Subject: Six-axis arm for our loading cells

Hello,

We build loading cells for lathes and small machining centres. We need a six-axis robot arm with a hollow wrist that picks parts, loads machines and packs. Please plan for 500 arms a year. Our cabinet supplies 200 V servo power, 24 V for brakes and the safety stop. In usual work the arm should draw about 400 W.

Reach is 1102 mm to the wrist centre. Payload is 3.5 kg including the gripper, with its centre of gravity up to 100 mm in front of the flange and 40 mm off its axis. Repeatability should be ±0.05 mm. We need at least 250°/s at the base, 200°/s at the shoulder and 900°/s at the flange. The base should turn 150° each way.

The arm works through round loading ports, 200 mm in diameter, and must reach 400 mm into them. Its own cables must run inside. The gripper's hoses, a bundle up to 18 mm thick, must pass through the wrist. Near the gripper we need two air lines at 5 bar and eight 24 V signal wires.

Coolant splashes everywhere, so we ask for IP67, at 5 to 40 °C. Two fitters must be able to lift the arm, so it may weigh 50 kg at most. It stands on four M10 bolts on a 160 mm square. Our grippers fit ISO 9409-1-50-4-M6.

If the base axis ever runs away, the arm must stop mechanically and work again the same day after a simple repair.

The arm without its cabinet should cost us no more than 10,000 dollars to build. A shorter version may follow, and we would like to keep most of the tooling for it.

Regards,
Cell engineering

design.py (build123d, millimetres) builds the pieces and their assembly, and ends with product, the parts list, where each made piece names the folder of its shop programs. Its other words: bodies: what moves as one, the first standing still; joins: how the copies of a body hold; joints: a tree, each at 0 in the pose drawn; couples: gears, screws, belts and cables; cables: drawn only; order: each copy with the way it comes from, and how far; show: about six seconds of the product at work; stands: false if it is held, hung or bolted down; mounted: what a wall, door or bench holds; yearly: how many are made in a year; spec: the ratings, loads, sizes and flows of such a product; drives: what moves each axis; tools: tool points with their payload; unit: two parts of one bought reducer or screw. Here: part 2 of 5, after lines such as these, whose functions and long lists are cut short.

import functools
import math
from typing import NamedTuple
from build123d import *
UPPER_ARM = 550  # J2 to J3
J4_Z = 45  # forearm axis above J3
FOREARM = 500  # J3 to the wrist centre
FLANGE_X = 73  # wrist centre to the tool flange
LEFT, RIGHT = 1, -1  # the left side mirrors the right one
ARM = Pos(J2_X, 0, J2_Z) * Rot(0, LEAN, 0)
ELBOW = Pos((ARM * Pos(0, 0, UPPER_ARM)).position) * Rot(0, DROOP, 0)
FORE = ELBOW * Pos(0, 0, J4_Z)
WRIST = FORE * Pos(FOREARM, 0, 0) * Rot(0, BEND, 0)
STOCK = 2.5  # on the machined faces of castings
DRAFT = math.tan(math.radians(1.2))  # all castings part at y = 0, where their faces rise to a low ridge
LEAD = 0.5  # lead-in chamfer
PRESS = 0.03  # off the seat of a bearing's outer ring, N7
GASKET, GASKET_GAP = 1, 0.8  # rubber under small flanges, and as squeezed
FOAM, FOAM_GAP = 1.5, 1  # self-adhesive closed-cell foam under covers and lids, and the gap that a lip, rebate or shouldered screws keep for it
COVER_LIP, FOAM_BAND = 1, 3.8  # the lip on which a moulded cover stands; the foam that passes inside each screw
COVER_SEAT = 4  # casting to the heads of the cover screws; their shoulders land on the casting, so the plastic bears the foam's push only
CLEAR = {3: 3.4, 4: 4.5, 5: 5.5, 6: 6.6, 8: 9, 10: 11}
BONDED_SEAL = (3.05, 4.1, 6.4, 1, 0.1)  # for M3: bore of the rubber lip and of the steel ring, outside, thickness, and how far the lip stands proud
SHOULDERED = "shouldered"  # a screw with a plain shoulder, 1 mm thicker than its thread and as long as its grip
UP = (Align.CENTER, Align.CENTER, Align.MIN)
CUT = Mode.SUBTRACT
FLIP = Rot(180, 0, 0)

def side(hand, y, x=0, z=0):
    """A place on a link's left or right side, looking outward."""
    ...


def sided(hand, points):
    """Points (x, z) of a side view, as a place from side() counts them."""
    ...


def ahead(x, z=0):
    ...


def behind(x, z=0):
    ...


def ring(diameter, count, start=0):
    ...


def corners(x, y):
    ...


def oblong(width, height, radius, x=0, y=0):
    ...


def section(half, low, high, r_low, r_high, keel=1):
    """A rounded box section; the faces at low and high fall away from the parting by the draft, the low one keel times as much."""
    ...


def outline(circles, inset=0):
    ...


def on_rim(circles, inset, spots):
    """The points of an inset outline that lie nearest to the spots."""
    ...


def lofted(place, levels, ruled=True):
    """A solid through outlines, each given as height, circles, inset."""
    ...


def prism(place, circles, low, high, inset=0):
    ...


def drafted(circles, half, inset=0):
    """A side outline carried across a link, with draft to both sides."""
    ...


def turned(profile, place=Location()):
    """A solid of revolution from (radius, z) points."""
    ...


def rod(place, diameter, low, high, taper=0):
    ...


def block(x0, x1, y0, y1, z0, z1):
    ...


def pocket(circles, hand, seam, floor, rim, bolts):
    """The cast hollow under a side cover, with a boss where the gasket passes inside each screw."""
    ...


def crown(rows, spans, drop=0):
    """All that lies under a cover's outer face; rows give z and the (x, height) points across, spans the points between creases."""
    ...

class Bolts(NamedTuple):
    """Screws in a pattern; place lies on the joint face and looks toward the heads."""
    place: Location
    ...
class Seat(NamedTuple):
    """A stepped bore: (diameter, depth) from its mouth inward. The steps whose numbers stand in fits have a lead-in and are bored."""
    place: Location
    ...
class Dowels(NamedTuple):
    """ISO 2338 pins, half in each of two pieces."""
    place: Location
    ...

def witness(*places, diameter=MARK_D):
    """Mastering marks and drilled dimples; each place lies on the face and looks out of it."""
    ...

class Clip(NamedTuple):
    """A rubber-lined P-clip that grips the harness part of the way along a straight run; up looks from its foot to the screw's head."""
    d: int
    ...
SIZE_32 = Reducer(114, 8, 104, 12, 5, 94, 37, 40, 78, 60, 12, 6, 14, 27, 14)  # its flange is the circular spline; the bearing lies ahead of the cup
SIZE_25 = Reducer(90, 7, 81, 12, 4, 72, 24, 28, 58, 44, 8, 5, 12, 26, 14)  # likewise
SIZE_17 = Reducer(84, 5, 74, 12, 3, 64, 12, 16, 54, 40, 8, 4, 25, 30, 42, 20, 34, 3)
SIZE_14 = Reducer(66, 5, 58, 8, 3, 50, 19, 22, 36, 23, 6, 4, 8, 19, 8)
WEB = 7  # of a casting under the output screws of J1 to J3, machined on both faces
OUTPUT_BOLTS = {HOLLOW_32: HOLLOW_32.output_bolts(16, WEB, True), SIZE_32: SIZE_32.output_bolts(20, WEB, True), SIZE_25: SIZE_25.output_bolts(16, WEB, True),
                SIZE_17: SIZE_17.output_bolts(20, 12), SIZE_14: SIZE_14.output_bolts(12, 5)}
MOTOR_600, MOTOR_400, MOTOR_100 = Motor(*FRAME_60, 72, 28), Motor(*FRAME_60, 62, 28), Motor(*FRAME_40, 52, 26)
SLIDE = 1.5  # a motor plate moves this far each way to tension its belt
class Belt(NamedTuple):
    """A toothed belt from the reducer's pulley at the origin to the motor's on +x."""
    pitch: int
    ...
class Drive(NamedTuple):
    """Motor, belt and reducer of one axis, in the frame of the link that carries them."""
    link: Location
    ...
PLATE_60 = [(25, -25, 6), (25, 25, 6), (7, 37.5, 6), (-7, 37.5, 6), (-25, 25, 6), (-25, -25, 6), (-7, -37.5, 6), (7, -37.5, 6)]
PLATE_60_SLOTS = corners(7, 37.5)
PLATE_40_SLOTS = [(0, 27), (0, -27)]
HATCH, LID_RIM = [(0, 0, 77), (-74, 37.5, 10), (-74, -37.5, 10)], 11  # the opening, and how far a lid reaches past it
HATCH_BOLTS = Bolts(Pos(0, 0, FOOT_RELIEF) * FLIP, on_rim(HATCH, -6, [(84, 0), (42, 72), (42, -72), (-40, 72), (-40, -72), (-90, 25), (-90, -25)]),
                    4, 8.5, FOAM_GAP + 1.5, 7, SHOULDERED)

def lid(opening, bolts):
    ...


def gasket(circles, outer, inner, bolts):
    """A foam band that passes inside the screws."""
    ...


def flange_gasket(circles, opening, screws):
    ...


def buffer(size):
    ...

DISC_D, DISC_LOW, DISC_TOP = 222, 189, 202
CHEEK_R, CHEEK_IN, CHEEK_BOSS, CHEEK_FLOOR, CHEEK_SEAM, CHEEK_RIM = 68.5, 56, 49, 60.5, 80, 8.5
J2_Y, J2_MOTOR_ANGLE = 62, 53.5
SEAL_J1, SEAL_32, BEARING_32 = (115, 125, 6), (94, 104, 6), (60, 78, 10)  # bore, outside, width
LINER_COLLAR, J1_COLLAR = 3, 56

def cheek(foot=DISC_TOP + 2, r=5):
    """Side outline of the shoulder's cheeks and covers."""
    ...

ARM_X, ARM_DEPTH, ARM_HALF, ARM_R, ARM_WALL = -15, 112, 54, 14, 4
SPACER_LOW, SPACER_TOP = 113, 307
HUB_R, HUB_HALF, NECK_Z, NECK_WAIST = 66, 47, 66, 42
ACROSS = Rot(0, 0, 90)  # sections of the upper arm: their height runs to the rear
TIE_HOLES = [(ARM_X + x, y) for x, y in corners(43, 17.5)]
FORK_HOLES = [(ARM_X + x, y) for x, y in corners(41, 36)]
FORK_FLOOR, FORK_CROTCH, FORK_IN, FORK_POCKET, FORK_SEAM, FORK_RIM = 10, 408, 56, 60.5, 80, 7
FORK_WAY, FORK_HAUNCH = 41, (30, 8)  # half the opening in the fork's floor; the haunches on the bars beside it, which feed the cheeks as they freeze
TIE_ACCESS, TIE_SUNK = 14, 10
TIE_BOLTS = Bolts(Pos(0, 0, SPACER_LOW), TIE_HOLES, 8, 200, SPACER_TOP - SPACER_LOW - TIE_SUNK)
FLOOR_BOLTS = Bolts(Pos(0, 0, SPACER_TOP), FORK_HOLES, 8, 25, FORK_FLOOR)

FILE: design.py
ARM_DOWELS = [Dowels(Pos(0, 0, z), [(ARM_X - 47, 0), (ARM_X + 47, 0)]) for z in (SPACER_LOW, SPACER_TOP)]
J2_OUTPUT_BOLTS = OUTPUT_BOLTS[SIZE_32].moved(side(LEFT, J2_Y) * FLIP)
J2_FACE, J2_CUP = J2_Y - SIZE_32.face, SIZE_32.body_d + 2  # the root's web lies at the bottom of a cup round the reducer
J2_OUTPUT_SEAT = Seat(side(LEFT, HUB_HALF), [(SEAL_32[1], 8), (J2_CUP, HUB_HALF - J2_FACE - 2), (SIZE_32.out_d, HUB_HALF - J2_FACE)], (0, 2))
J2_SCREW_SEAT = Seat(side(RIGHT, WEB - J2_FACE), [(73, 0)])
J2_BEARING_SEAT = Seat(side(RIGHT, HUB_HALF), [(SEAL_32[1], 8), (BEARING_32[1] - PRESS, 18), (74, 23)], (0, 1))
ROOT_MARK = ahead(HUB_R - 0.4) * Pos(HUB_HALF - 3, 0)
FORK_R, FORK_TOP_R, J3_Y, J3_MOTOR_Y = 53.5, 55, 65, 62
J3_BELT = Belt(5, 25, 20, 480)
J3_MOTOR_Z = UPPER_ARM - math.sqrt(J3_BELT.centres ** 2 - ARM_X ** 2)
FORK = [(ARM_X, J3_MOTOR_Z, FORK_R), (338, 440, -299), (0, UPPER_ARM, FORK_TOP_R), (333, 440, 400)]
J3 = Drive(ARM, side(LEFT, J3_Y, 0, UPPER_ARM) * FLIP, SIZE_25, MOTOR_400, J3_BELT, (ARM_X, 0, J3_MOTOR_Z - UPPER_ARM), 14, J3_MOTOR_Y - J3_Y)
J3_TRUNNION = side(RIGHT, J3_Y, 0, UPPER_ARM) * FLIP
J3_FLANGE_BOLTS = SIZE_25.flange_bolts(16, J3_Y - FORK_IN).moved(J3.seat)
J3_TRUNNION_BOLTS = SIZE_25.flange_bolts(12, J3_Y - FORK_IN, 6, 4).moved(J3_TRUNNION)._replace(kind="ISO7380")
J3_PLATE_BOLTS = Bolts(J3.mount, PLATE_60_SLOTS, 4, 10, MOTOR_400.plate_t, 8)
J3_SEATS = [Seat(side(hand, FORK_SEAM, 0, UPPER_ARM), [(SIZE_25.flange_d + 1, FORK_SEAM - J3_Y), (SIZE_25.body_d, FORK_SEAM - FORK_IN + 1)], (1,))
            for hand in (LEFT, RIGHT)]
J3_PLATE_SEAT = [(x + math.copysign(SLIDE, x), y, r + 0.5) for x, y, r in PLATE_60]  # round the plate only, so that the gasket keeps its land
FORK_SCREWS = on_rim(FORK, 3.5, [(-30, 594), (45, 578), (-64, 480), (38, 470), (-56, 330), (22, 330)])
FORK_BOLTS = [Bolts(side(hand, FORK_SEAM), sided(hand, FORK_SCREWS), 3, 10, COVER_SEAT, kind=SHOULDERED) for hand in (LEFT, RIGHT)]
# The forearm meets a pad just past its lower end, and one past its upper end that its corners clear at any angle of J4
J3_PAD_SIZE, J3_LOW, J3_HIGH = (16, 36, 5), 71, -200
J3_PADS = [Pos(0, 0, UPPER_ARM) * Rot(0, J3_LOW, 0) * Pos(145, 0, -7.8 - J3_PAD_SIZE[2]),
           Pos(0, 0, UPPER_ARM) * Rot(0, J3_HIGH, 0) * Pos(100, 0, 97.8 + J3_PAD_SIZE[2]) * FLIP]
FORK_MARK = Pos(0, FORK_IN + 4, UPPER_ARM + FORK_TOP_R + 0.5)
HARNESS_WINDOW = oblong(30, 54, 9, 15, 373)  # in the right cheek, ahead of the J3 motor
ARM_RUN = [(8, -80, 388), (-8, -80, 450)]  # of the harness
ARM_CLIP = Clip(15, ARM_RUN, 0.5, (0, -1, 0))
DIMPLE_D = 5  # in the front corners, beside the spacer's seams
ROOT_DIMPLES, FORK_DIMPLES = ([Pos(ARM_X + ARM_DEPTH / 2 - ARM_R, hand * (ARM_HALF - ARM_R - lean), z) * Rot(0, 0, hand * 30) * ahead(ARM_R) for hand in (LEFT, RIGHT)]
                              for z, lean in ((SPACER_LOW - 4.5, 1), (SPACER_TOP + 4.5, 0)))


def arm_section(half=ARM_HALF, rear=ARM_DEPTH / 2 - ARM_X):
    return section(half, -ARM_X - ARM_DEPTH / 2, rear, ARM_R, ARM_R)


def root_shape():
    with BuildPart() as shape:
        add([rod(side(hand, 0), 2 * HUB_R + 1, 0, HUB_HALF + STOCK, DRAFT) for hand in (LEFT, RIGHT)])
        add(lofted(ACROSS, [(0, arm_section(NECK_WAIST, 60), 0), (NECK_Z, arm_section(NECK_WAIST, 66), 0),
                            (SPACER_LOW, arm_section(), 0), (SPACER_LOW + STOCK, arm_section(), 0)]))
    return shape.part


def root_core(prints=0):
    web, flange = J2_FACE - WEB - STOCK, SPACER_LOW - 10
    with BuildPart() as core:
        add(rod(side(LEFT, 0), 2 * HUB_R - 10, -26, 32))
        fillet(core.edges().filter_by(GeomType.CIRCLE), 5)
        add(lofted(ACROSS, [(30, arm_section(29, 50), 5), (NECK_Z, arm_section(NECK_WAIST, 66), 5), (flange, arm_section(ARM_HALF - 2.5, 70), 5)]))
        add([prism(Pos(x + math.copysign(8, x - ARM_X), y), oblong(36, 20, 9), flange - 15, SPACER_LOW) for x, y in TIE_HOLES], mode=CUT)
        add(prism(ACROSS, section(38, -ARM_X - 28, 28 - ARM_X, 14, 14), flange - 5, SPACER_LOW + 6 + prints))
        add(turned([(0, web), (J2_CUP / 2, web), (J2_CUP / 2 + 5, web + 5), (J2_CUP / 2 + 5, HUB_HALF), (0, HUB_HALF)], side(LEFT, 0)), mode=CUT)
        add(turned([(0, 0), (19, 0), (19, J2_FACE + 2 + STOCK), (J2_CUP / 2 - STOCK, J2_FACE + 2 + STOCK), (J2_CUP / 2 - STOCK, HUB_HALF - 6),
                    (SEAL_32[1] / 2 - 3, HUB_HALF - 5), (SEAL_32[1] / 2 - 4, HUB_HALF + 6 + prints), (0, HUB_HALF + 6 + prints)], side(LEFT, 0)))
        add(turned([(0, 0), (34, 0), (34, HUB_HALF - 6), (SEAL_32[1] / 2 - 3, HUB_HALF - 5), (SEAL_32[1] / 2 - 4, HUB_HALF + 6 + prints),
                    (0, HUB_HALF + 6 + prints)], side(RIGHT, 0)))
    return core.part


def make_arm_root():
    with BuildPart() as root:
        add(root_shape())
        add(root_core(), mode=CUT)
        add([block(-90, 90, -70, 70, SPACER_LOW, 130), *(rod(side(hand, HUB_HALF), 2 * HUB_R + 8, 0, 10) for hand in (LEFT, RIGHT))], mode=CUT)
        add([seat.solid() for seat in (J2_OUTPUT_SEAT, J2_SCREW_SEAT, J2_BEARING_SEAT)] + witness(ROOT_MARK), mode=CUT)
        add(witness(*ROOT_DIMPLES, diameter=DIMPLE_D), mode=CUT)
        add(J2_OUTPUT_BOLTS.clear() + TIE_BOLTS.tapped() + ARM_DOWELS[0].holes(loose=True), mode=CUT)
    return root.part


def spacer_profile():
    """The extruded section, with ports for the tie bolts and the fork's screws, and two ribs for the dowels."""
    with BuildSketch() as profile:
        with BuildSketch() as hollow:
            add(Face(outline(arm_section(), ARM_WALL)).moved(ACROSS))
            for points, width in ((TIE_HOLES, 17), (ARM_DOWELS[0].points, 10), (FORK_HOLES, 13)):
                for x, y in points:
                    with Locations((x + math.copysign(10, x - ARM_X), y)):
                        SlotCenterToCenter(20, width, mode=CUT)
            rim = outline(arm_section(), ARM_WALL).moved(ACROSS)
            fillet([corner for corner in hollow.vertices() if rim.distance_to(corner) < 0.01 and abs(corner.X - ARM_X) > 30], 1)
        add(Face(outline(arm_section())).moved(ACROSS))
        add(hollow.sketch, mode=CUT)
        with Locations(TIE_HOLES):
            Circle(CLEAR[8] / 2, mode=CUT)
        with Locations(FORK_HOLES):
            Circle(3, mode=CUT)
    return profile.sketch


def make_arm_spacer():
    with BuildPart() as spacer:
        extrude(spacer_profile().moved(Pos(0, 0, SPACER_LOW)), SPACER_TOP - SPACER_LOW, dir=(0, 0, 1))
        add([rod(spot, TIE_ACCESS, 0, TIE_SUNK) for spot in TIE_BOLTS.heads()], mode=CUT)
        add(FLOOR_BOLTS.tapped() + ARM_DOWELS[0].holes() + ARM_DOWELS[1].holes(), mode=CUT)
    return spacer.part


def fork_shape():
    with BuildPart() as shape:
        add(drafted(FORK, FORK_SEAM + STOCK))
        add(lofted(ACROSS, [(SPACER_TOP - STOCK, arm_section(), 0), (FORK_CROTCH - 14, arm_section(), 0), (FORK_CROTCH + 6, arm_section(), 6)]))
        add([pocket(FORK, hand, FORK_SEAM, FORK_POCKET, FORK_RIM + 0.5, FORK_BOLTS[1]) for hand in (LEFT, RIGHT)], mode=CUT)
        with BuildPart():  # pads under the reducer and the trunnion
            pad = oblong(140, 120, 6, 0, UPPER_ARM + 11)
            add([lofted(side(RIGHT, 0), [(hand * (FORK_POCKET - 1), pad, 0), (hand * (J3_Y + 2), pad, 0.8)]) for hand in (LEFT, RIGHT)])
            add(drafted(FORK, FORK_SEAM, 3), mode=Mode.INTERSECT)
        add([rod(side(LEFT, 0, ARM_X, J3_MOTOR_Z), 98, FORK_POCKET - 1, J3_MOTOR_Y + 2, 0.1), ARM_CLIP.boss()])
    return shape.part


def fork_gap():
    with BuildPart() as gap:
        add(prism(ahead(0), oblong(2 * FORK_IN, 400, 6, y=FORK_CROTCH + 200), -150, 150))
        add(block(-30, 30, -FORK_IN, FORK_IN, 0, 30).moved(J3_PADS[0]))
        seat = oblong(J3_PAD_SIZE[0] + 1, J3_PAD_SIZE[1] + 4, 2)
        add([lofted(pad, [(-depth, seat, -flare), (0, seat, 0)]) for pad, depth, flare in zip(J3_PADS, (30, 20), (1, 6))], mode=CUT)
    return gap.part


def fork_core(prints=0):
    floor, reach = SPACER_TOP + FORK_FLOOR - STOCK / 2, FORK_SEAM + 4 + prints
    with BuildPart() as core:
        add(prism(ACROSS, arm_section(), floor + STOCK, FORK_CROTCH - 5, 5))
        fillet(core.faces().filter_by(Axis.Z).edges(), 2.5)
        add(block(-30, 30, -FORK_IN, FORK_IN, -5, 30).moved(J3_PADS[0]), mode=CUT)
        add(prism(Pos(ARM_X, 0), oblong(FORK_HAUNCH[0], 3 * ARM_HALF, 2), SPACER_TOP, floor + FORK_HAUNCH[1]), mode=CUT)
        add(lofted(side(RIGHT, 0), [(y, HARNESS_WINDOW, y * DRAFT - 1.2) for y in (40, FORK_POCKET + 2)]))
        add(prism(ACROSS, section(FORK_WAY, -ARM_X - 28, 28 - ARM_X, 12, 12), SPACER_TOP - 6 - prints, floor + 10))
        for hand in (LEFT, RIGHT):
            add(lofted(J3.mount * Pos(0, 0, -J3_MOTOR_Y), [(hand * y, oblong(65, 63, 9), y * DRAFT - 1.2) for y in (40, reach)]))
            add(rod(side(hand, 0, 0, UPPER_ARM), SIZE_25.body_d - 2 * STOCK, 0, reach, DRAFT))
    return core.part


def make_arm_fork():
    with BuildPart() as fork:
        add(fork_shape())
        add([fork_gap(), fork_core()], mode=CUT)
        add([block(-90, 90, -90, 90, 290, SPACER_TOP), *(block(-90, 90, hand * FORK_SEAM, hand * 100, 290, 620) for hand in (LEFT, RIGHT))], mode=CUT)
        add([seat.solid() for seat in J3_SEATS] + witness(FORK_MARK) + witness(*FORK_DIMPLES, diameter=DIMPLE_D), mode=CUT)
        add(prism(J3.mount, J3_PLATE_SEAT, 0, FORK_SEAM - J3_MOTOR_Y + 1), mode=CUT)
        add([rod(spot, TIE_ACCESS, 0, FORK_CROTCH - SPACER_TOP) for spot in FLOOR_BOLTS.heads()], mode=CUT)
        add(FLOOR_BOLTS.clear() + ARM_DOWELS[1].holes(loose=True), mode=CUT)
        for bolts in (J3_FLANGE_BOLTS, J3_TRUNNION_BOLTS, J3_PLATE_BOLTS, ARM_CLIP.bolt, *FORK_BOLTS):
            add(bolts.tapped(), mode=CUT)
    return fork.part


def make_elbow_stop_pad():
    return buffer(J3_PAD_SIZE)


def make_arm_gasket():
    return gasket(FORK, COVER_LIP + 0.2, FORK_RIM + 0.5, FORK_BOLTS[1])


# ---------------------------------------------------------------- elbow
ELBOW_REAR, ELBOW_FRONT, ELBOW_HALF, ELBOW_BOSS, ELBOW_TOP, ELBOW_LOW, ELBOW_WALL = -60, 90, 53, 54.5, 102, -51, 4.5
TUBE_HALF, TUBE_R = 52, 17
ELBOW_ROWS = [(ELBOW_REAR - STOCK, ELBOW_HALF, ELBOW_LOW, ELBOW_TOP, 9, 20), (20, ELBOW_HALF, -56, ELBOW_TOP, 9, 20),
              (42, ELBOW_HALF, -50, ELBOW_TOP, 9, 20, 2),
              (57, ELBOW_HALF, -31, ELBOW_TOP, 12, 20, 2.4), (69, TUBE_HALF + 0.5, -9, 100, 16, 19, 2.4),
              (ELBOW_FRONT + STOCK, TUBE_HALF, J4_Z - TUBE_HALF, J4_Z + TUBE_HALF, TUBE_R, TUBE_R)]  # x, half width, low, top, lower and upper radius
SEAL_25, BEARING_25, SEAL_17, BEARING_17 = (72, 82, 5), (50, 65, 7), (76, 88, 6), (25, 37, 7)
J3_FACE = J3_Y - SIZE_25.face
J3_OUTPUT_SEAT = Seat(side(LEFT, ELBOW_BOSS), [(SEAL_25[1], 7.5), (SIZE_25.body_d + 2, ELBOW_BOSS - J3_FACE - 2.5), (SIZE_25.out_d, ELBOW_BOSS - J3_FACE)], (0, 2))
J3_SCREW_SEAT = Seat(side(RIGHT, WEB - J3_FACE), [(56, 0)])
J3_BEARING_SEAT = Seat(side(RIGHT, ELBOW_BOSS), [(SEAL_25[1], 7.5), (BEARING_25[1] - PRESS, 14.5), (60, 19)], (0, 1))
J3_OUTPUT_BOLTS = OUTPUT_BOLTS[SIZE_25].moved(side(LEFT, J3_Y) * FLIP)
J4_X, BULKHEAD_X, REAR_WALL = 69, 52, 9
J4 = Drive(ELBOW, ahead(J4_X, J4_Z), SIZE_17, MOTOR_100, Belt(3, 36, 30, 207), (0, 0, -1), J4_X - ELBOW_REAR + 10, J4_X - ELBOW_REAR)  # sockets down, away from the shaft
J4_FLANGE_X = J4_X - SIZE_17.flange_t
J4_SEAT = Seat(ahead(ELBOW_FRONT, J4_Z), [(SEAL_17[1], 8), (SIZE_17.flange_d + 1, ELBOW_FRONT - J4_FLANGE_X), (SIZE_17.body_d, ELBOW_FRONT - BULKHEAD_X + 1)],
               (0, 2))
# The J4 shaft's rear bearing floats in an H7 bore that runs right through, so the reducer alone locates the shaft
J4_BEARING_SEAT = Seat(behind(ELBOW_REAR, J4_Z), [(BEARING_17[1], REAR_WALL + 1)], (0,))
J4_BEARING_X = ELBOW_REAR + (REAR_WALL + BEARING_17[2]) / 2  # of its front face
J4_FLANGE_BOLTS = SIZE_17.rear_bolts(10).moved(J4.seat)
J4_PLATE_BOLTS = Bolts(J4.mount, PLATE_40_SLOTS, 4, 10, MOTOR_100.plate_t, REAR_WALL)
GROMMET_D, GROMMET_BORE = 22, 11.2
# The wrist's harness plugs into a socket in the rear wall, so the J4 belt comes off over the plug
CABLE_WAY_Y, CABLE_WAY_Z, COUPLING_Z, COUPLING_IN, COUPLING_OUT = 31, 29, 40, 12, 17
COUPLING = behind(ELBOW_REAR) * Pos(-CABLE_WAY_Y, COUPLING_Z)
COUPLING_WINDOW, COUPLING_BOLTS = oblong(16.4, 40, 3.5), Bolts(COUPLING, [(0, -24), (0, 24)], 3, 8, 2)
ELBOW_RUN = [(11, -26, 73), (11, CABLE_WAY_Y, 73)]  # of the harness, across the J4 shaft
ELBOW_CLIP, CLIP_WINDOW = Clip(12, ELBOW_RUN, 0.5, (-1, 0, 0)), oblong(60, 23, 8, y=80.5)  # its screw is reached through the rear wall
# A lid in the elbow's underside lets the fingers reach the J4 motor's plugs
LID_X, LID_Z, LID_SIZE = 18, -58, (38, 46)
LID, LID_OPENING = Pos(LID_X, 0, LID_Z) * FLIP, oblong(*LID_SIZE, 8)
LID_BOLTS = HATCH_BOLTS._replace(place=LID, points=on_rim(LID_OPENING, -6.5, corners(LID_SIZE[0] / 2 + 4, LID_SIZE[1] / 2 + 4)), through=0)
LID_BOSS = 11  # keeps each of its threads blind
ELBOW_SCREWS = [(hand * y, z) for hand in (LEFT, RIGHT) for y, z in ((42.5, 91.5), (48, 30), (46, -44))]
ELBOW_BOLTS = Bolts(behind(ELBOW_REAR), ELBOW_SCREWS, 4, 12, COVER_SEAT, REAR_WALL, SHOULDERED)
GREASE_PLUG = Bolts(side(RIGHT, TUBE_HALF - 2, 73, 30), [(0, 0)], 8, 8, 0, 12.5, "ISO7380")  # sunk, so that its head passes between the cheeks of the fork
EYE_THREAD = Bolts(Pos(BULKHEAD_X + 5, 0, ELBOW_TOP - 2), [(0, 0)], 6, 13, 0, kind="ISO4026")  # takes a DIN 580 M6 eye bolt down to its collar
PLUG_SEATS = [Seat(GREASE_PLUG.place, [(18, 0)]), Seat(EYE_THREAD.place, [(22, 0)])]
ELBOW_MARKS = [side(LEFT, ELBOW_HALF, 0, FORK_TOP_R + 4), side(LEFT, TUBE_HALF + 0.1, ELBOW_FRONT - 3, J4_Z)]  # of J3 and J4


def elbow_section():
    return section(*ELBOW_ROWS[0][1:])


def elbow_shape():
    with BuildPart() as shape:
        add(lofted(ahead(0), [(x, section(*row), 0) for x, *row in ELBOW_ROWS]))
        add([rod(side(hand, 0), 96, 30, ELBOW_BOSS + 2, DRAFT) for hand in (LEFT, RIGHT)])
        add(drafted(oblong(LID_SIZE[0] + 2 * LID_RIM + 2, 24, 3, LID_X, LID_Z - STOCK + 12), LID_SIZE[1] / 2 + LID_RIM + 1))
    return shape.part


def elbow_core(prints=0):
    reach = ELBOW_BOSS + 6 + prints
    rows = [(ELBOW_REAR + REAR_WALL, *ELBOW_ROWS[0][1:]), ELBOW_ROWS[1], (40, *ELBOW_ROWS[2][1:]), (BULKHEAD_X, *ELBOW_ROWS[3][1:])]
    with BuildPart() as core:
        add(lofted(ahead(0), [(x, section(*row), ELBOW_WALL) for x, *row in rows]))
        web, cup = J3_FACE - WEB - STOCK, SIZE_25.body_d / 2 + 1 - STOCK
        add([turned([(0, web), (34, web), (44, J3_FACE + 2), (44, 60), (0, 60)], side(LEFT, 0)), rod(side(RIGHT, 0), 88, J3_FACE, 60),
             rod(EYE_THREAD.place, 28, -7, 2), ELBOW_CLIP.lug(12)], mode=CUT)
        add([rod(spot * FLIP, LID_BOSS, 0, LID_BOLTS.drilled + 3, 0.03) for spot in LID_BOLTS.spots()], mode=CUT)
        for hand, steps in ((LEFT, [(12, 0), (12, J3_FACE + 5), (cup, J3_FACE + 5), (cup, ELBOW_BOSS - 6)]), (RIGHT, [(27, 0), (27, ELBOW_BOSS - 6)])):
            add(turned([(0, 0), *steps, (SEAL_25[1] / 2 - 3, ELBOW_BOSS - 5), (SEAL_25[1] / 2 - 4, reach), (0, reach)], side(hand, 0)))
        add(turned([(0, 40), (SIZE_17.body_d / 2 - STOCK, 40), (SIZE_17.body_d / 2 - STOCK, J4_FLANGE_X + STOCK),
                    (SIZE_17.flange_d / 2 - 2, J4_FLANGE_X + STOCK),
                    (SIZE_17.flange_d / 2 - 2, ELBOW_FRONT + 6 + prints), (0, ELBOW_FRONT + 6 + prints)], ahead(0, J4_Z)))
        add([prism(J4.mount, section(22, -22, 22, 7, 7), -REAR_WALL - 3, 6 + prints, -0.5), prism(behind(ELBOW_REAR), CLIP_WINDOW, -REAR_WALL - 3, 6 + prints)])
        add(prism(LID, LID_OPENING, -20, 6 + prints))
    return core.part


def make_elbow():
    with BuildPart() as elbow:
        add(elbow_shape())
        add(elbow_core(), mode=CUT)
        add([block(-80, ELBOW_REAR, -70, 70, -70, 120), block(ELBOW_FRONT, 110, -70, 70, -70, 120), block(-70, 70, -70, 70, -80, LID_Z),
             *(block(-60, 60, hand * ELBOW_BOSS, hand * 70, -60, 60) for hand in (LEFT, RIGHT))], mode=CUT)
        add([seat.solid() for seat in (J3_OUTPUT_SEAT, J3_SCREW_SEAT, J3_BEARING_SEAT, J4_SEAT, J4_BEARING_SEAT, *PLUG_SEATS)], mode=CUT)
        add([prism(COUPLING, COUPLING_WINDOW, -REAR_WALL - 1, 1), *J3_OUTPUT_BOLTS.clear(), *witness(*ELBOW_MARKS)], mode=CUT)
        for bolts in (J4_FLANGE_BOLTS, J4_PLATE_BOLTS, COUPLING_BOLTS, ELBOW_BOLTS, LID_BOLTS, ELBOW_CLIP.bolt, GREASE_PLUG, EYE_THREAD):
            add(bolts.tapped(), mode=CUT)
    return elbow.part


def make_elbow_gasket():
    return gasket(elbow_section(), COVER_LIP + 0.2, 10, ELBOW_BOLTS)


def make_elbow_lid():
    return lid(LID_OPENING, LID_BOLTS)


def make_elbow_lid_gasket():
    return gasket(LID_OPENING, -LID_RIM, -1, LID_BOLTS)


# ---------------------------------------------------------------- forearm; its z = 0 is the J4 axis
TUBE_REAR, TUBE_FRONT, TUBE_SPIGOT, TUBE_WALL, TUBE_FLANGE = ELBOW_FRONT + 1, 251, 82, 4, 11
TUBE_SECTION = section(TUBE_HALF, -TUBE_HALF, TUBE_HALF, TUBE_R, TUBE_R)
J4_SLEEVE, J4_COLLAR = (75, SEAL_17[0], 8), 32  # the hardened track of the J4 seal; the liner's collar
J4_OUTPUT_SEAT = Seat(behind(TUBE_SPIGOT), [(SIZE_17.out_d, 3), (J4_COLLAR, 3 + LINER_COLLAR), (24, 19)], (0, 1))
J4_OUTPUT_BOLTS = OUTPUT_BOLTS[SIZE_17].moved(ahead(J4_X))
J4_SCREW_SEAT, TUBE_MARK = 12, side(LEFT, TUBE_HALF, TUBE_REAR + 3)
HAND_FLANGE, HARNESS_PLATE_T = 10, 2
TUBE_BOLTS = Bolts(ahead(TUBE_FRONT), corners(30, 26), 5, 20, HAND_FLANGE + HARNESS_PLATE_T, TUBE_FLANGE)
HARNESS_PLATE = ahead(TUBE_FRONT + HAND_FLANGE)
TUBE_DOWELS = Dowels(ahead(TUBE_FRONT), [(0, -40), (0, 40)])
TIP_R, HAND_CROTCH, HAND_IN, HAND_POCKET, J5_Y, HAND_SEAM, HAND_RIM = 43, 422, 44, 48, 50, 57, 7
HAND = [(FOREARM, 0, TIP_R), (290, 12, 40), (261, 32, 8), (261, -32, 8), (290, -12, 40)]
J5 = Drive(FORE, side(LEFT, J5_Y, FOREARM) * FLIP, SIZE_14, MOTOR_100, Belt(3, 20, 26, 297), (-1, 0, 0), 9, 0)
J6 = Drive(FORE, side(RIGHT, J5_Y, FOREARM) * FLIP, SIZE_14, MOTOR_100, Belt(3, 20, 26, 423), (-1, 0, 0), 9, 0)
HAND_SEATS = [Seat(side(hand, HAND_SEAM, FOREARM), [(SIZE_14.flange_d + 1, HAND_SEAM - J5_Y), (SIZE_14.body_d, HAND_SEAM - HAND_IN + 1)], (1,))
              for hand in (LEFT, RIGHT)]
HAND_PLATE_SEATS = [Seat(drive.mount * Pos(0, 0, HAND_SEAM - J5_Y), [(72, HAND_SEAM - J5_Y)]) for drive in (J5, J6)]
HAND_FLANGE_BOLTS = [SIZE_14.flange_bolts(10, J5_Y - HAND_IN).moved(drive.seat) for drive in (J5, J6)]

HAND_PLATE_BOLTS = [Bolts(drive.mount, PLATE_40_SLOTS, 4, 10, MOTOR_100.plate_t, J5_Y - HAND_IN) for drive in (J5, J6)]
HAND_SCREWS = on_rim(HAND, 3.5, [(255, 0), (541, 0), *((x, hand * z) for x, z in ((267, 43), (354, 47), (427, 43), (502, 38)) for hand in (1, -1))])
HAND_BOLTS = [Bolts(side(hand, HAND_SEAM), sided(hand, HAND_SCREWS), 3, 10, COVER_SEAT, kind=SHOULDERED) for hand in (LEFT, RIGHT)]
CROTCH_SIZE, CROTCH_T, CROTCH_R, CROTCH_LAND = (85, 84, 16), 3, 17, 41  # a hollowed lid, bedded in flange sealant, closes the fork behind the wrist
CROTCH_OPENING = [(31, -27, 6), (31, 27, 6), (0, 55, -30), (-31, 27, 6), (-31, -27, 6), (0, -55, -30)]  # waisted, so that the casting backs the pads
CROTCH_BOLTS = Bolts(ahead(HAND_CROTCH), corners(22, 38.5), 3, 8, CROTCH_T, 6)
CROTCH_HOLES = CROTCH_BOLTS._replace(place=Rot(-90, 0, 0))  # in the lid, which is drawn along its z
J5_PADS, J5_PAD_SIZE = [CROTCH_BOLTS.place * Pos(0, z, CROTCH_T) for z in (-34, 34)], (28, 14, 5)  # the nose meets them at 122 degrees
HAND_MARK = Pos(FOREARM, HAND_IN + 3) * Rot(0, 45, 0) * Pos(0, 0, TIP_R + 0.3)
PORT_Z, SIGNAL_Z, SIGNAL_X, SIGNAL_SIZE = 50, 46.5, 374, (46, 26, 2)  # machined lands on top of the fork
PORT_LAND, SIGNAL_LAND = oblong(72, 28, 6, 312), oblong(SIGNAL_SIZE[0] + 4, SIGNAL_SIZE[1] + 4, 6, SIGNAL_X)
PORTS = [(285 + 9 * k, 7 * (-1) ** k) for k in range(7)]
AIR_BOLTS, PORT_BOLTS = Bolts(Pos(0, 0, PORT_Z), PORTS[:2], 8, 6, 0, 7), Bolts(Pos(0, 0, PORT_Z), PORTS[2:], 5, 5, 0, 7, "ISO4026")
AIR_HEAD = 2.5  # the two air ports have an M5 thread for the tool's fittings, plugged as delivered
AIR_PLUGS = PORT_BOLTS._replace(place=Pos(0, 0, PORT_Z + AIR_HEAD), points=AIR_BOLTS.points)
SIGNAL_BOLTS = Bolts(Pos(SIGNAL_X, 0, SIGNAL_Z), corners(19, 9), 3, 8, GASKET_GAP + SIGNAL_SIZE[2], 6)
SIGNAL_WINDOW = oblong(27, 15, 4, SIGNAL_X)
SIGNAL_SOCKET, SIGNAL_MOUTH = SIGNAL_BOLTS.place * Pos(0, 0, GASKET_GAP), Pos(-13, 0, -11) * Rot(0, 0, 180)  # and where its lead plugs in


def tube_shape():
    with BuildPart() as shape:
        add(prism(ahead(0), TUBE_SECTION, TUBE_REAR - STOCK, TUBE_FRONT + STOCK))
        add(rod(ahead(0), SEAL_17[0] + 2 * STOCK, TUBE_SPIGOT - STOCK, TUBE_REAR))
    return shape.part


def tube_core(prints=0):
    wall = J4_X + SIZE_17.face + J4_OUTPUT_BOLTS.grip + STOCK
    with BuildPart() as core:
        add(prism(ahead(0), TUBE_SECTION, wall, TUBE_FRONT - TUBE_FLANGE, TUBE_WALL))
        fillet(core.faces().filter_by(Axis.X).edges(), 3)
        add(rod(ahead(0), 19, TUBE_SPIGOT - 6 - prints, wall + 1))
        add(rod(ahead(0), 64, TUBE_FRONT - TUBE_FLANGE - 1, TUBE_FRONT + 6 + prints))
    return core.part


def make_forearm_tube():
    with BuildPart() as tube:
        add(tube_shape())
        add(tube_core(), mode=CUT)
        add(block(TUBE_FRONT, 270, -70, 70, -70, 70), mode=CUT)
        r = (J4_SLEEVE[0] + PRESS) / 2
        add(turned([(0, 70), (80, 70), (80, TUBE_REAR), (r, TUBE_REAR), (r, TUBE_SPIGOT + LEAD), (r - LEAD, TUBE_SPIGOT), (0, TUBE_SPIGOT)], ahead(0)),
            mode=CUT)
        add([J4_OUTPUT_SEAT.solid(), *(rod(spot, J4_SCREW_SEAT, 0, STOCK + 1) for spot in J4_OUTPUT_BOLTS.heads()), *witness(TUBE_MARK)], mode=CUT)
        add(J4_OUTPUT_BOLTS.clear() + TUBE_BOLTS.tapped() + TUBE_DOWELS.holes(), mode=CUT)
    return tube.part


def hand_shape():
    with BuildPart() as shape:
        add(drafted(HAND, HAND_SEAM + STOCK))
        add(lofted(ahead(0), [(TUBE_FRONT - STOCK, TUBE_SECTION, 0), (TUBE_FRONT + 4, TUBE_SECTION, 0), (292, section(TUBE_HALF + 3, -50.5, 50.5, 4, 4), 0)]))
        add([pocket(HAND, hand, HAND_SEAM, HAND_POCKET, HAND_RIM, HAND_BOLTS[1]) for hand in (LEFT, RIGHT)], mode=CUT)
        add([rod(seat.place, seat.steps[0][0] + 4, HAND_POCKET - 1 - HAND_SEAM, J5_Y + 1.5 - HAND_SEAM, 0.1) for seat in HAND_SEATS + HAND_PLATE_SEATS])
    return shape.part


def hand_gap():
    with BuildPart() as gap:
        add(prism(Location(), oblong(300, 2 * HAND_IN, 3, HAND_CROTCH + 150), -100, 100))
    return gap.part


def hand_core(prints=0):
    reach, rear = HAND_SEAM + 4 + prints, TUBE_FRONT + HAND_FLANGE
    with BuildPart() as core:
        add(lofted(ahead(0), [(x, oblong(2 * HAND_IN - 0.4, height, 6), 0) for x, height in ((rear, 84), (290, 90), (345, 88), (HAND_CROTCH - 6, 80))]))
        add(prism(ahead(0), CROTCH_OPENING, HAND_CROTCH - 10, HAND_CROTCH + 5))
        add(rod(ahead(0), 58, TUBE_FRONT - 6 - prints, rear + 1))
        for hand in (LEFT, RIGHT):
            add([lofted(side(hand, 0, drive.mount.position.X), [(y, oblong(46, 42, 7), y * DRAFT - 1) for y in (30, reach)]) for drive in (J5, J6)])
            add(rod(side(hand, 0, FOREARM), SIZE_14.body_d - 2 * STOCK, 0, reach, DRAFT))
    return core.part


def make_wrist_fork():
    with BuildPart() as fork:
        add(hand_shape())
        add([hand_gap(), hand_core()], mode=CUT)
        add([block(240, TUBE_FRONT, -70, 70, -70, 70), *(block(240, 560, hand * HAND_SEAM, hand * 70, -70, 70) for hand in (LEFT, RIGHT))], mode=CUT)
        add([seat.solid() for seat in HAND_SEATS + HAND_PLATE_SEATS], mode=CUT)
        add([prism(Location(), PORT_LAND, PORT_Z, 60), prism(Location(), SIGNAL_LAND, SIGNAL_Z, 60), prism(Location(), SIGNAL_WINDOW, 35, 60)], mode=CUT)
        add(TUBE_BOLTS.clear() + TUBE_DOWELS.holes(loose=True) + witness(HAND_MARK), mode=CUT)
        for bolts in (*HAND_FLANGE_BOLTS, *HAND_PLATE_BOLTS, *HAND_BOLTS, CROTCH_BOLTS, AIR_BOLTS, PORT_BOLTS, SIGNAL_BOLTS):
            add(bolts.tapped(), mode=CUT)
    return fork.part


def crotch_profile():
    """The lid's extruded section."""
    width, _, horns = CROTCH_SIZE
    with BuildSketch() as profile:
        Rectangle(width, horns, align=UP[1:])
        chamfer(profile.vertices().group_by(Axis.Y)[0], 2)
        with Locations((0, CROTCH_T)):
            RectangleRounded(width - 2, 3 * CROTCH_R, CROTCH_R, align=UP[1:], mode=CUT)
    return profile.sketch


def make_crotch_plate():
    with BuildPart() as plate:
        extrude(crotch_profile(), CROTCH_SIZE[1] / 2, both=True)
        add(CROTCH_HOLES.clear(), mode=CUT)
    return plate.part


def make_wrist_stop_pad():
    return buffer(J5_PAD_SIZE)


def make_harness_plate():
    with BuildPart() as plate:
        add(prism(Location(), CROTCH_OPENING, 0, HARNESS_PLATE_T, 1))
        Hole(GROMMET_D / 2)
        with Locations(TUBE_BOLTS.points):
            Hole(CLEAR[TUBE_BOLTS.m] / 2)
    return plate.part


def make_signal_gasket():
    return flange_gasket(oblong(*SIGNAL_SIZE[:2], 4), prism(Pos(-SIGNAL_X, 0), SIGNAL_WINDOW, 0, GASKET), SIGNAL_BOLTS.points)


def make_wrist_gasket():
    return gasket(HAND, COVER_LIP + 0.2, HAND_RIM + 0.5, HAND_BOLTS[1])


# ---------------------------------------------------------------- wrist; its x is the J6 axis
WRIST_R, WRIST_HALF, NOSE_D, NOSE_X, CAP_T, HOSE_SLOT, HOSE_SLOT_X = 39, 42.5, 83, 55, 11.5, 32, -28
SEAL_14, SEAL_J5, SEAL_J6, BEARING_J6 = (50, 58, 4), (50, 68, 3), (60, 66, 4), (50, 66, 8)
LINER_D, LINER_BORE = 24, 20  # the way for the tool's hoses
J5_OUTPUT_BOLTS = OUTPUT_BOLTS[SIZE_14].moved(side(LEFT, J5_Y) * FLIP)
J5_FACE = J5_Y - SIZE_14.face
J5_HEADS = J5_FACE - J5_OUTPUT_BOLTS.grip
J5_OUTPUT_SEAT = Seat(side(LEFT, WRIST_HALF), [(SEAL_14[1], 8), (SIZE_14.body_d + 2, WRIST_HALF - J5_FACE - 2.5), (SIZE_14.out_d, WRIST_HALF - J5_FACE)], (0, 2))
# The J5 support bearing is pressed in by its outer ring; its inner ring slides on the J6 reducer's nose, and its seal stands 1 off both rings
J5_BEARING_SEAT = Seat(side(RIGHT, WRIST_HALF), [(SEAL_J5[1], SEAL_J5[2] + 0.5), (BEARING_25[1] - PRESS, 4.5 + BEARING_25[2]), (60, 12.5), (51, 27),
                                                 (32, WRIST_HALF + J5_HEADS)], (0, 1))
GEAR_WAY = Seat(side(RIGHT, -J5_HEADS, 14), [(16, 0)], above=2 * J5_HEADS)  # opens the wall between the J5 and J6 bores, where it would run out thin
J6_BEARING_X, NIP = 43, 0.2  # cap and flange stay this far off their faces, so that their screws clamp the bearing's rings
J6_SHOULDERS = (53.5, 61)  # against the inner and the outer ring
J6_SEAT = Seat(ahead(NOSE_X), [(BEARING_J6[1], NOSE_X - J6_BEARING_X), (J6_SHOULDERS[1], NOSE_X - J6_BEARING_X + 2), (57, 21), (51, 39.5)], (0,))
GEAR_PLUGS = [Bolts(Rot(180 + angle, 0, 0) * Pos(34, 0, NOSE_D / 2), [(0, 0)], 5, 8, 0, 16, "ISO4026") for angle in (-25, 25)]  # grease in and out
WRIST_MARK = Pos(0, WRIST_HALF - 3) * Rot(0, 45, 0) * Pos(0, 0, WRIST_R - 0.3)
LINER_RING_ID, LINER_GROOVE = 23.6, (27.3, 2.6)  # two O-rings on the liner shut the gear room: one in the flange, one in the body under the collar
LINER_SEAT = Seat(behind(HOSE_SLOT_X), [LINER_GROOVE, (LINER_D, 46)], (0, 1), 0.1)
LINER_BOLTS = Bolts(LINER_SEAT.place, [(0, -17.5), (0, 17.5)], 3, 8, LINER_COLLAR, kind="ISO7380")
CAP_BOLTS, CAP_SEAL, CAP_SPIGOT = Bolts(ahead(NOSE_X), ring(75, 6, 30), 3, 16, CAP_T - 3.2), CAP_T - SEAL_J6[2], J6_BEARING_X + BEARING_J6[2] - NOSE_X
CAP_CORD, CAP_GROOVE = 1.5, (1.18, 2)  # the O-ring on the cap's spigot; its groove's depth and width
# The mitres are a matched, case-hardened pair; their spherical involute flanks are ground in one holding with their seats, to 0.005 of runout.
# A shim behind each, picked from a set in steps of 0.005, puts its cone on the wrist's centre and sets the play to 0.01 at most
MITRE_MODULE, MITRE_TEETH, MITRE_FACE, MITRE_PRESSURE, MITRE_BACKLASH, MITRE_FRONT, MITRE_SHIM = 2.5, 18, 7, 20, 0.01, 20, 0.5
MITRE_FILLET, RELIEF_W, RELIEF_DEPTH = 1, 0.7, 0.2  # the root's radius at the heel; the grinding wheel's run-out beside each seat
MITRE_HUB, PINION_BORE, GEAR_BORE, FLANGE_END = 40, 14, 25, J6_BEARING_X + BEARING_J6[2] / 2
GEAR_END = FLANGE_END - NIP
PINION_BOLTS = OUTPUT_BOLTS[SIZE_14]._replace(length=14, grip=J5_FACE - MITRE_FRONT)
TOOL_D, TOOL_PCD, TOOL_PIN, TOOL_RECESS, TOOL_DEPTH = 63, 50, 6, 31.5, 6  # ISO 9409-1-50-4-M6; rim and recess are both free for TOOL_DEPTH
TOOL_BACK = 58
TOOL_BOLTS = Bolts(Pos(0, 0, FLANGE_X), ring(TOOL_PCD, 4, 45), 6, 7, 0)
# The flange's screws stand open between the tool's threads, each on a bonded seal, and its dowel's hole is blind, so the gear room stays shut
GEAR_PCD, GEAR_WELL, GEAR_SEAT = 42, 7, FLANGE_X - 7.5
GEAR_BOLTS = Bolts(Pos(0, 0, GEAR_END), ring(GEAR_PCD, 8, 22.5), 3, 25, GEAR_SEAT + BONDED_SEAL[3] - GEAR_END, washer=BONDED_SEAL[3])
GEAR_DOWEL = Dowels(GEAR_BOLTS.place, [(GEAR_PCD / 2, 0)], 3, 8)
CAP_MARK, FLANGE_MARK = ahead(NOSE_D / 2, CAP_T - 3), ahead(TOOL_D / 2, FLANGE_X - 3)
TOOL = WRIST * ahead(0)


def wrist_shape():
    with BuildPart() as shape:
        add([rod(side(hand, 0), 2 * WRIST_R + 1, 0, WRIST_HALF + STOCK, DRAFT) for hand in (LEFT, RIGHT)])
        add(turned([(0, 0), (NOSE_D / 2 - 8, 0), (NOSE_D / 2, 26), (NOSE_D / 2, NOSE_X + STOCK), (0, NOSE_X + STOCK)], ahead(0)))
        add(drafted(oblong(26, 12, 4, NOSE_X - 12, NOSE_D / 2 - 1), 8))  # the lug on the nose
    return shape.part


def wrist_core(prints=0):
    with BuildPart() as core:
        add(turned([(0, 17), (23, 18), (23, 36), (29, J6_BEARING_X + 3), (29, NOSE_X + 6 + prints), (0, NOSE_X + 6 + prints)], ahead(0)))
        add(turned([(0, STOCK - J5_HEADS), (13, STOCK - J5_HEADS), (13, 17), (22.5, 18), (22.5, WRIST_HALF - 5), (29, WRIST_HALF - 4), (28, WRIST_HALF + 6 + prints),
                    (0, WRIST_HALF + 6 + prints)], side(RIGHT, 0)))
        add(rod(ahead(0), 18, -WRIST_R - 4 - prints, 20))
    return core.part


def make_wrist_body():
    with BuildPart() as wrist:
        add(wrist_shape())
        add(wrist_core(), mode=CUT)
        add([block(NOSE_X, 70, -60, 60, -60, 60), block(-50, HOSE_SLOT_X, -HOSE_SLOT / 2, HOSE_SLOT / 2, -50, 50),
             *(block(-60, 60, hand * WRIST_HALF, hand * 60, -60, 60) for hand in (LEFT, RIGHT))], mode=CUT)
        add([seat.solid() for seat in (J5_OUTPUT_SEAT, J5_BEARING_SEAT, J6_SEAT, GEAR_WAY, LINER_SEAT)], mode=CUT)
        add(J5_OUTPUT_BOLTS.clear() + witness(WRIST_MARK), mode=CUT)
        for bolts in (CAP_BOLTS, LINER_BOLTS, *GEAR_PLUGS):
            add(bolts.tapped(), mode=CUT)
    return wrist.part


CAP_PILOT = BEARING_J6[1] / 2 - 0.02
CAP_PROFILE = [(J6_SHOULDERS[1] / 2, CAP_SPIGOT), (CAP_PILOT - 0.3, CAP_SPIGOT), (CAP_PILOT, CAP_SPIGOT + 0.3), (CAP_PILOT, NIP), (NOSE_D / 2, NIP),
               (NOSE_D / 2, CAP_T - 0.3), (NOSE_D / 2 - 0.3, CAP_T), (SEAL_J6[1] / 2 + 0.3, CAP_T), (SEAL_J6[1] / 2, CAP_T - 0.3), (SEAL_J6[1] / 2, CAP_SEAL),
               (SEAL_J6[0] / 2 + 1, CAP_SEAL), (SEAL_J6[0] / 2 + 1, 2), (J6_SHOULDERS[1] / 2, 2)]
J6_HUB, J6_COLLAR = BEARING_J6[0] / 2, J6_SHOULDERS[0] / 2  # radii in the bearing and beside it
FLANGE_PROFILE = [(LINER_GROOVE[0] / 2, FLANGE_END), (J6_HUB - 0.3, FLANGE_END), (J6_HUB, FLANGE_END + 0.3), (J6_HUB, NOSE_X + CAP_SPIGOT),
                  (J6_COLLAR, NOSE_X + CAP_SPIGOT), (J6_COLLAR, TOOL_BACK), (SEAL_J6[0] / 2 - LEAD, TOOL_BACK), (SEAL_J6[0] / 2, TOOL_BACK + 2 * LEAD),
                  (SEAL_J6[0] / 2, FLANGE_X - TOOL_DEPTH), (TOOL_D / 2 - 0.3, FLANGE_X - TOOL_DEPTH), (TOOL_D / 2, FLANGE_X - TOOL_DEPTH + 0.3),
                  (TOOL_D / 2, FLANGE_X - LEAD), (TOOL_D / 2 - LEAD, FLANGE_X), (TOOL_RECESS / 2 + 0.3, FLANGE_X), (TOOL_RECESS / 2, FLANGE_X - 0.3),
                  (TOOL_RECESS / 2, FLANGE_X - TOOL_DEPTH), (GEAR_BORE / 2 + 0.3, FLANGE_X - TOOL_DEPTH), (GEAR_BORE / 2, FLANGE_X - TOOL_DEPTH - 0.3),
                  (GEAR_BORE / 2, GEAR_END + LINER_GROOVE[1]), (LINER_GROOVE[0] / 2, GEAR_END + LINER_GROOVE[1])]


def make_nose_cap():
    low, (depth, width) = (CAP_SPIGOT - CAP_GROOVE[1]) / 2, CAP_GROOVE
    with BuildPart() as cap:
        add(turned(CAP_PROFILE))
        add([turned([(CAP_PILOT - depth, low), (CAP_PILOT + 1, low), (CAP_PILOT + 1, low + width), (CAP_PILOT - depth, low + width)]), *witness(CAP_MARK)], mode=CUT)
        with Locations([(x, y, CAP_T) for x, y in CAP_BOLTS.points]):
            CounterBoreHole(CAP_BOLTS.hole / 2, 3, CAP_T - CAP_BOLTS.grip)
    return cap.part


def make_tool_flange():
    with BuildPart() as flange:
        add(turned(FLANGE_PROFILE))
        with Locations([(x, y, FLANGE_X) for x, y in GEAR_BOLTS.points]):
            CounterBoreHole(GEAR_BOLTS.hole / 2, GEAR_WELL / 2, FLANGE_X - GEAR_SEAT)
        add(GEAR_DOWEL.holes(), mode=CUT)
        with Locations((0, TOOL_PCD / 2, FLANGE_X)):
            Hole(TOOL_PIN / 2, 8)
        add(TOOL_BOLTS.tapped() + witness(FLANGE_MARK), mode=CUT)
    return flange.part


def mitre_point(across, height, part=1):
    """A point of a tooth, across from the middle of its gap and above the pitch cone, at part of the cone's length."""
    r = MITRE_MODULE * MITRE_TEETH / 2
    return Vector(r + height / math.sqrt(2), across, r - height / math.sqrt(2)) * part


MITRE_CONE = MITRE_MODULE * MITRE_TEETH / math.sqrt(2)  # length of the pitch cone
MITRE_BASE = math.asin(math.cos(math.radians(MITRE_PRESSURE)) / math.sqrt(2))  # half angles of the base, root and tip cones
MITRE_ROOT, MITRE_TIP = (math.pi / 4 + math.atan(height * MITRE_MODULE / MITRE_CONE) for height in (-1.25, 1.1))


def mitre_flank(cone):
    """The point at which a tooth gap's flank meets the cone of this half angle, behind the teeth; under the base cone the flank is radial."""
    def involute(angle):
        angle = max(angle, MITRE_BASE)
        return math.acos(math.cos(angle) / math.cos(MITRE_BASE)) / math.sin(MITRE_BASE) - math.acos(math.tan(MITRE_BASE) / math.tan(angle))

    turn = (math.pi + MITRE_BACKLASH / MITRE_MODULE) / (2 * MITRE_TEETH) + involute(cone) - involute(math.pi / 4)
    ray = Vector(math.sin(cone) * math.cos(turn), math.sin(cone) * math.sin(turn), math.cos(cone))
    return ray * (MITRE_MODULE * MITRE_TEETH / (ray.X + ray.Z))


def mitre_cone(share):
    """The half angle of the cone at which this share of the involute is unrolled."""
    return math.acos(math.cos(MITRE_BASE) * math.cos(share * math.acos(math.cos(MITRE_TIP) / math.cos(MITRE_BASE))))


MITRE_INNER = 1 - MITRE_FACE / MITRE_CONE
MITRE_BLANK = [(round(p.X, 2), round(p.Z, 2)) for p in (mitre_point(0, -1.3 * MITRE_MODULE, MITRE_INNER), mitre_point(0, MITRE_MODULE, MITRE_INNER),
                                                        mitre_point(0, MITRE_MODULE))]
MITRE_BLANK = [(MITRE_BLANK[0][0] - MITRE_FRONT + MITRE_BLANK[0][1], MITRE_FRONT), *MITRE_BLANK[1:],
               (MITRE_HUB / 2, MITRE_MODULE * MITRE_TEETH - MITRE_HUB / 2)]
PINION_END, GEAR_SHOULDER = J5_FACE - MITRE_SHIM, J6_BEARING_X - MITRE_SHIM
PINION_PROFILE = [(PINION_BORE / 2, MITRE_FRONT), *MITRE_BLANK, (MITRE_HUB / 2, PINION_END + 2.5), (SIZE_14.out_d / 2 + 0.3, PINION_END + 2.5),
                  (SIZE_14.out_d / 2, PINION_END + 2.2),
                  (SIZE_14.out_d / 2, PINION_END), (PINION_BORE / 2, PINION_END)]
GEAR_PROFILE = [(GEAR_BORE / 2, MITRE_FRONT), *MITRE_BLANK, (MITRE_HUB / 2, 28), (J6_COLLAR, 38), (J6_COLLAR, GEAR_SHOULDER), (J6_HUB, GEAR_SHOULDER),
                (J6_HUB, GEAR_END - 0.3), (J6_HUB - 0.3, GEAR_END), (GEAR_BORE / 2, GEAR_END)]


def mitre_gap(part):
    """The outline of a tooth gap at part of the cone's length."""
    half = [mitre_flank(cone) * part for cone in (MITRE_ROOT, *(mitre_cone(k / 12) for k in range(13)))]
    other = [Vector(p.X, -p.Y, p.Z) for p in half]
    gap = Wire([Edge.make_line(other[0], half[0]), Edge.make_line(*half[:2]), Edge.make_spline(half[1:], parameters=list(range(13))),
                Edge.make_line(half[-1], other[-1]), Edge.make_spline(other[:0:-1], parameters=list(range(13))), Edge.make_line(*other[1::-1])])
    return gap.fillet_2d(MITRE_FILLET * part, gap.vertices().sort_by(Axis.X)[:2])


def mitre_gaps():
    gap = Solid.make_loft([mitre_gap(part) for part in (MITRE_INNER - 0.06, 1.04)], True)
    return [gap.moved(Rot(0, 0, 360 * k / MITRE_TEETH)) for k in range(MITRE_TEETH)]


def wheel_relief(radius, shoulder, depth):
    return turned([(radius, shoulder), (radius + depth, shoulder), (radius + depth, shoulder + RELIEF_W), (radius, shoulder + RELIEF_W)])


def make_mitre_pinion():
    with BuildPart() as pinion:
        add(turned(PINION_PROFILE))
        add(wheel_relief(SIZE_14.out_d / 2, PINION_END, RELIEF_DEPTH), mode=CUT)
        add(mitre_gaps(), mode=CUT)
        with Locations(PINION_BOLTS.points):
            Hole(PINION_BOLTS.hole / 2)
    return pinion.part


def make_pinion_shim():
    with BuildPart() as shim:
        Cylinder(SIZE_14.out_d / 2 - 0.5, MITRE_SHIM, align=UP)
        Hole(PINION_BORE / 2)
        with Locations(PINION_BOLTS.points):
            Hole(PINION_BOLTS.hole / 2)
    return shim.part


def make_gear_shim():
    with BuildPart() as shim:
        Cylinder(J6_COLLAR + 0.25, MITRE_SHIM, align=UP)
        Hole(J6_HUB + 0.1)
    return shim.part


def make_mitre_gear():
    with BuildPart() as gear:
        add(turned(GEAR_PROFILE))
        add(wheel_relief(J6_HUB, GEAR_SHOULDER, -RELIEF_DEPTH), mode=CUT)
        add(mitre_gaps() + GEAR_BOLTS.tapped() + GEAR_DOWEL.holes(), mode=CUT)
    return gear.part


# ---------------------------------------------------------------- moulded covers
COVER_WALL, COVER_RIM = 3, 1.5  # the wall, and what it gains toward the rim to press the gasket on a wide face
COVER_COVE, COVE_CORNERS = 1.5, (8, 19)  # inside, where the sides meet the crown; the shoulder cover's lower corners there, at the rim and at the top
SHOULDER_CROWN = [(196, (-82, 78), (-28, 106), (18, 108), (50, 98), (82, 78)), (233, (-80, 82), (-26, 106), (23, 108), (50, 96), (82, 80)),
                  (266, (-78, 84), (-20, 105), (37, 107), (60, 95), (88, 81)), (296, (-74, 85), (-8, 104), (58, 105), (80, 94), (108, 83)),
                  (324, (-64, 86), (10, 104), (85, 101), (102, 93), (126, 84)), (352, (-50, 86), (35, 104), (120, 91), (130, 87), (142, 81)),
                  (385, (-28, 86), (48, 101), (128, 88), (137, 84), (147, 79)), (420, (-8, 86), (52, 95), (128, 84), (137, 80), (147, 75))]
ARM_CROWN = [(z, (-82 + lean, 90), (-38 + lean, 97), (crease, 98 - fall), (crease + 20, 92 - fall), (crease + 48, 83 - fall))
             for z, lean, crease, fall in ((300, 0, 2, 1), (350, 0, 1, 0), (395, 0, 2, 0), (435, 2, 9, 0), (475, 5, 20, 0), (520, 10, 34, 1),
                                           (560, 16, 49, 3), (612, 22, 68, 7))]
WRIST_CROWN = [(z, (245, 59), (312, 73.5 - fall), (509, 73.5 - fall), (550, 60)) for z, fall in ((-60, 4), (-30, 1), (0, 0), (30, 1), (60, 4))]
WRIST_SWELL = [(z, (245, 58), (310, 77.5 - fall), (460, 77 - fall)) for z, fall in ((-70, 6), (-40, 1.5), (-10, 0), (25, 1.5), (60, 6))]
WRIST_ROOM = [(0, 4), (11, 5.3), (23, 10)]  # inside, the sides lean in on one curve: height above the seam, inset
SWELL_CENTRE, SWELL_R = (280, -175), 218  # the arc that bounds the swell
SWELL_WALL = 2.3
WRIST_PLUG, WRIST_PLUG_D, WRIST_PLUG_Y = (447, 0), 12, 72  # for checking the belt's tension
SHOULDER_DIMPLES, WRIST_DIMPLES = [(-8, 274, 105), (16, 275, 106.7)], [(395, 25, 72), (420, 26, 71.7)]
ELBOW_COVER_ROWS = [(0, 53, -51, 102, 9, 20), (6, 52.8, -50.7, 101.7, 9, 20.3), (14, 52.4, -50.2, 100.6, 9, 21), (28, 51, -48.8, 95, 10, 24),
                    (39, 49.5, -45, 85, 11, 26), (47, 47, -33, 73, 13, 26), (52, 43, -8, 62, 16, 24)]  # depth, half width, low, top, lower and upper radius


def cover_sides(seam, circles, skirt, height, lean, wall, top=None):
    """A side cover stands upright for its skirt and then leans in."""
    rim, gain = seam + FOAM_GAP, COVER_RIM * bool(wall)
    return lofted(side(RIGHT, 0), [(rim - bool(wall), circles, wall + gain), (rim + skirt + gain * (height - skirt) / lean, circles, wall + 1.07 * gain + 0.1),
                                   (rim + height, top or circles, wall + lean)])


def shoulder_cover_body(wall=0):
    rim, top = (cheek(r=COVE_CORNERS[0]), cheek(DISC_TOP - 10 + COVER_RIM, COVE_CORNERS[1])) if wall else (cheek(), cheek(DISC_TOP - 10))
    with BuildPart() as body:
        add(cover_sides(CHEEK_SEAM, rim, 3, 33, 13, wall, top))
        add(crown(SHOULDER_CROWN, ((0, 2), (2, 4)), wall), mode=Mode.INTERSECT)
        if wall:
            fillet(body.edges(Select.NEW), COVER_COVE)
    return body.part


def arm_cover_body(wall=0):
    with BuildPart() as body:
        add(cover_sides(FORK_SEAM, FORK, 2, 22, 10, wall))
        add(crown(ARM_CROWN, ((0, 2), (2, 4)), wall), mode=Mode.INTERSECT)
        if wall:
            fillet(body.edges(Select.NEW), COVER_COVE)
    return body.part
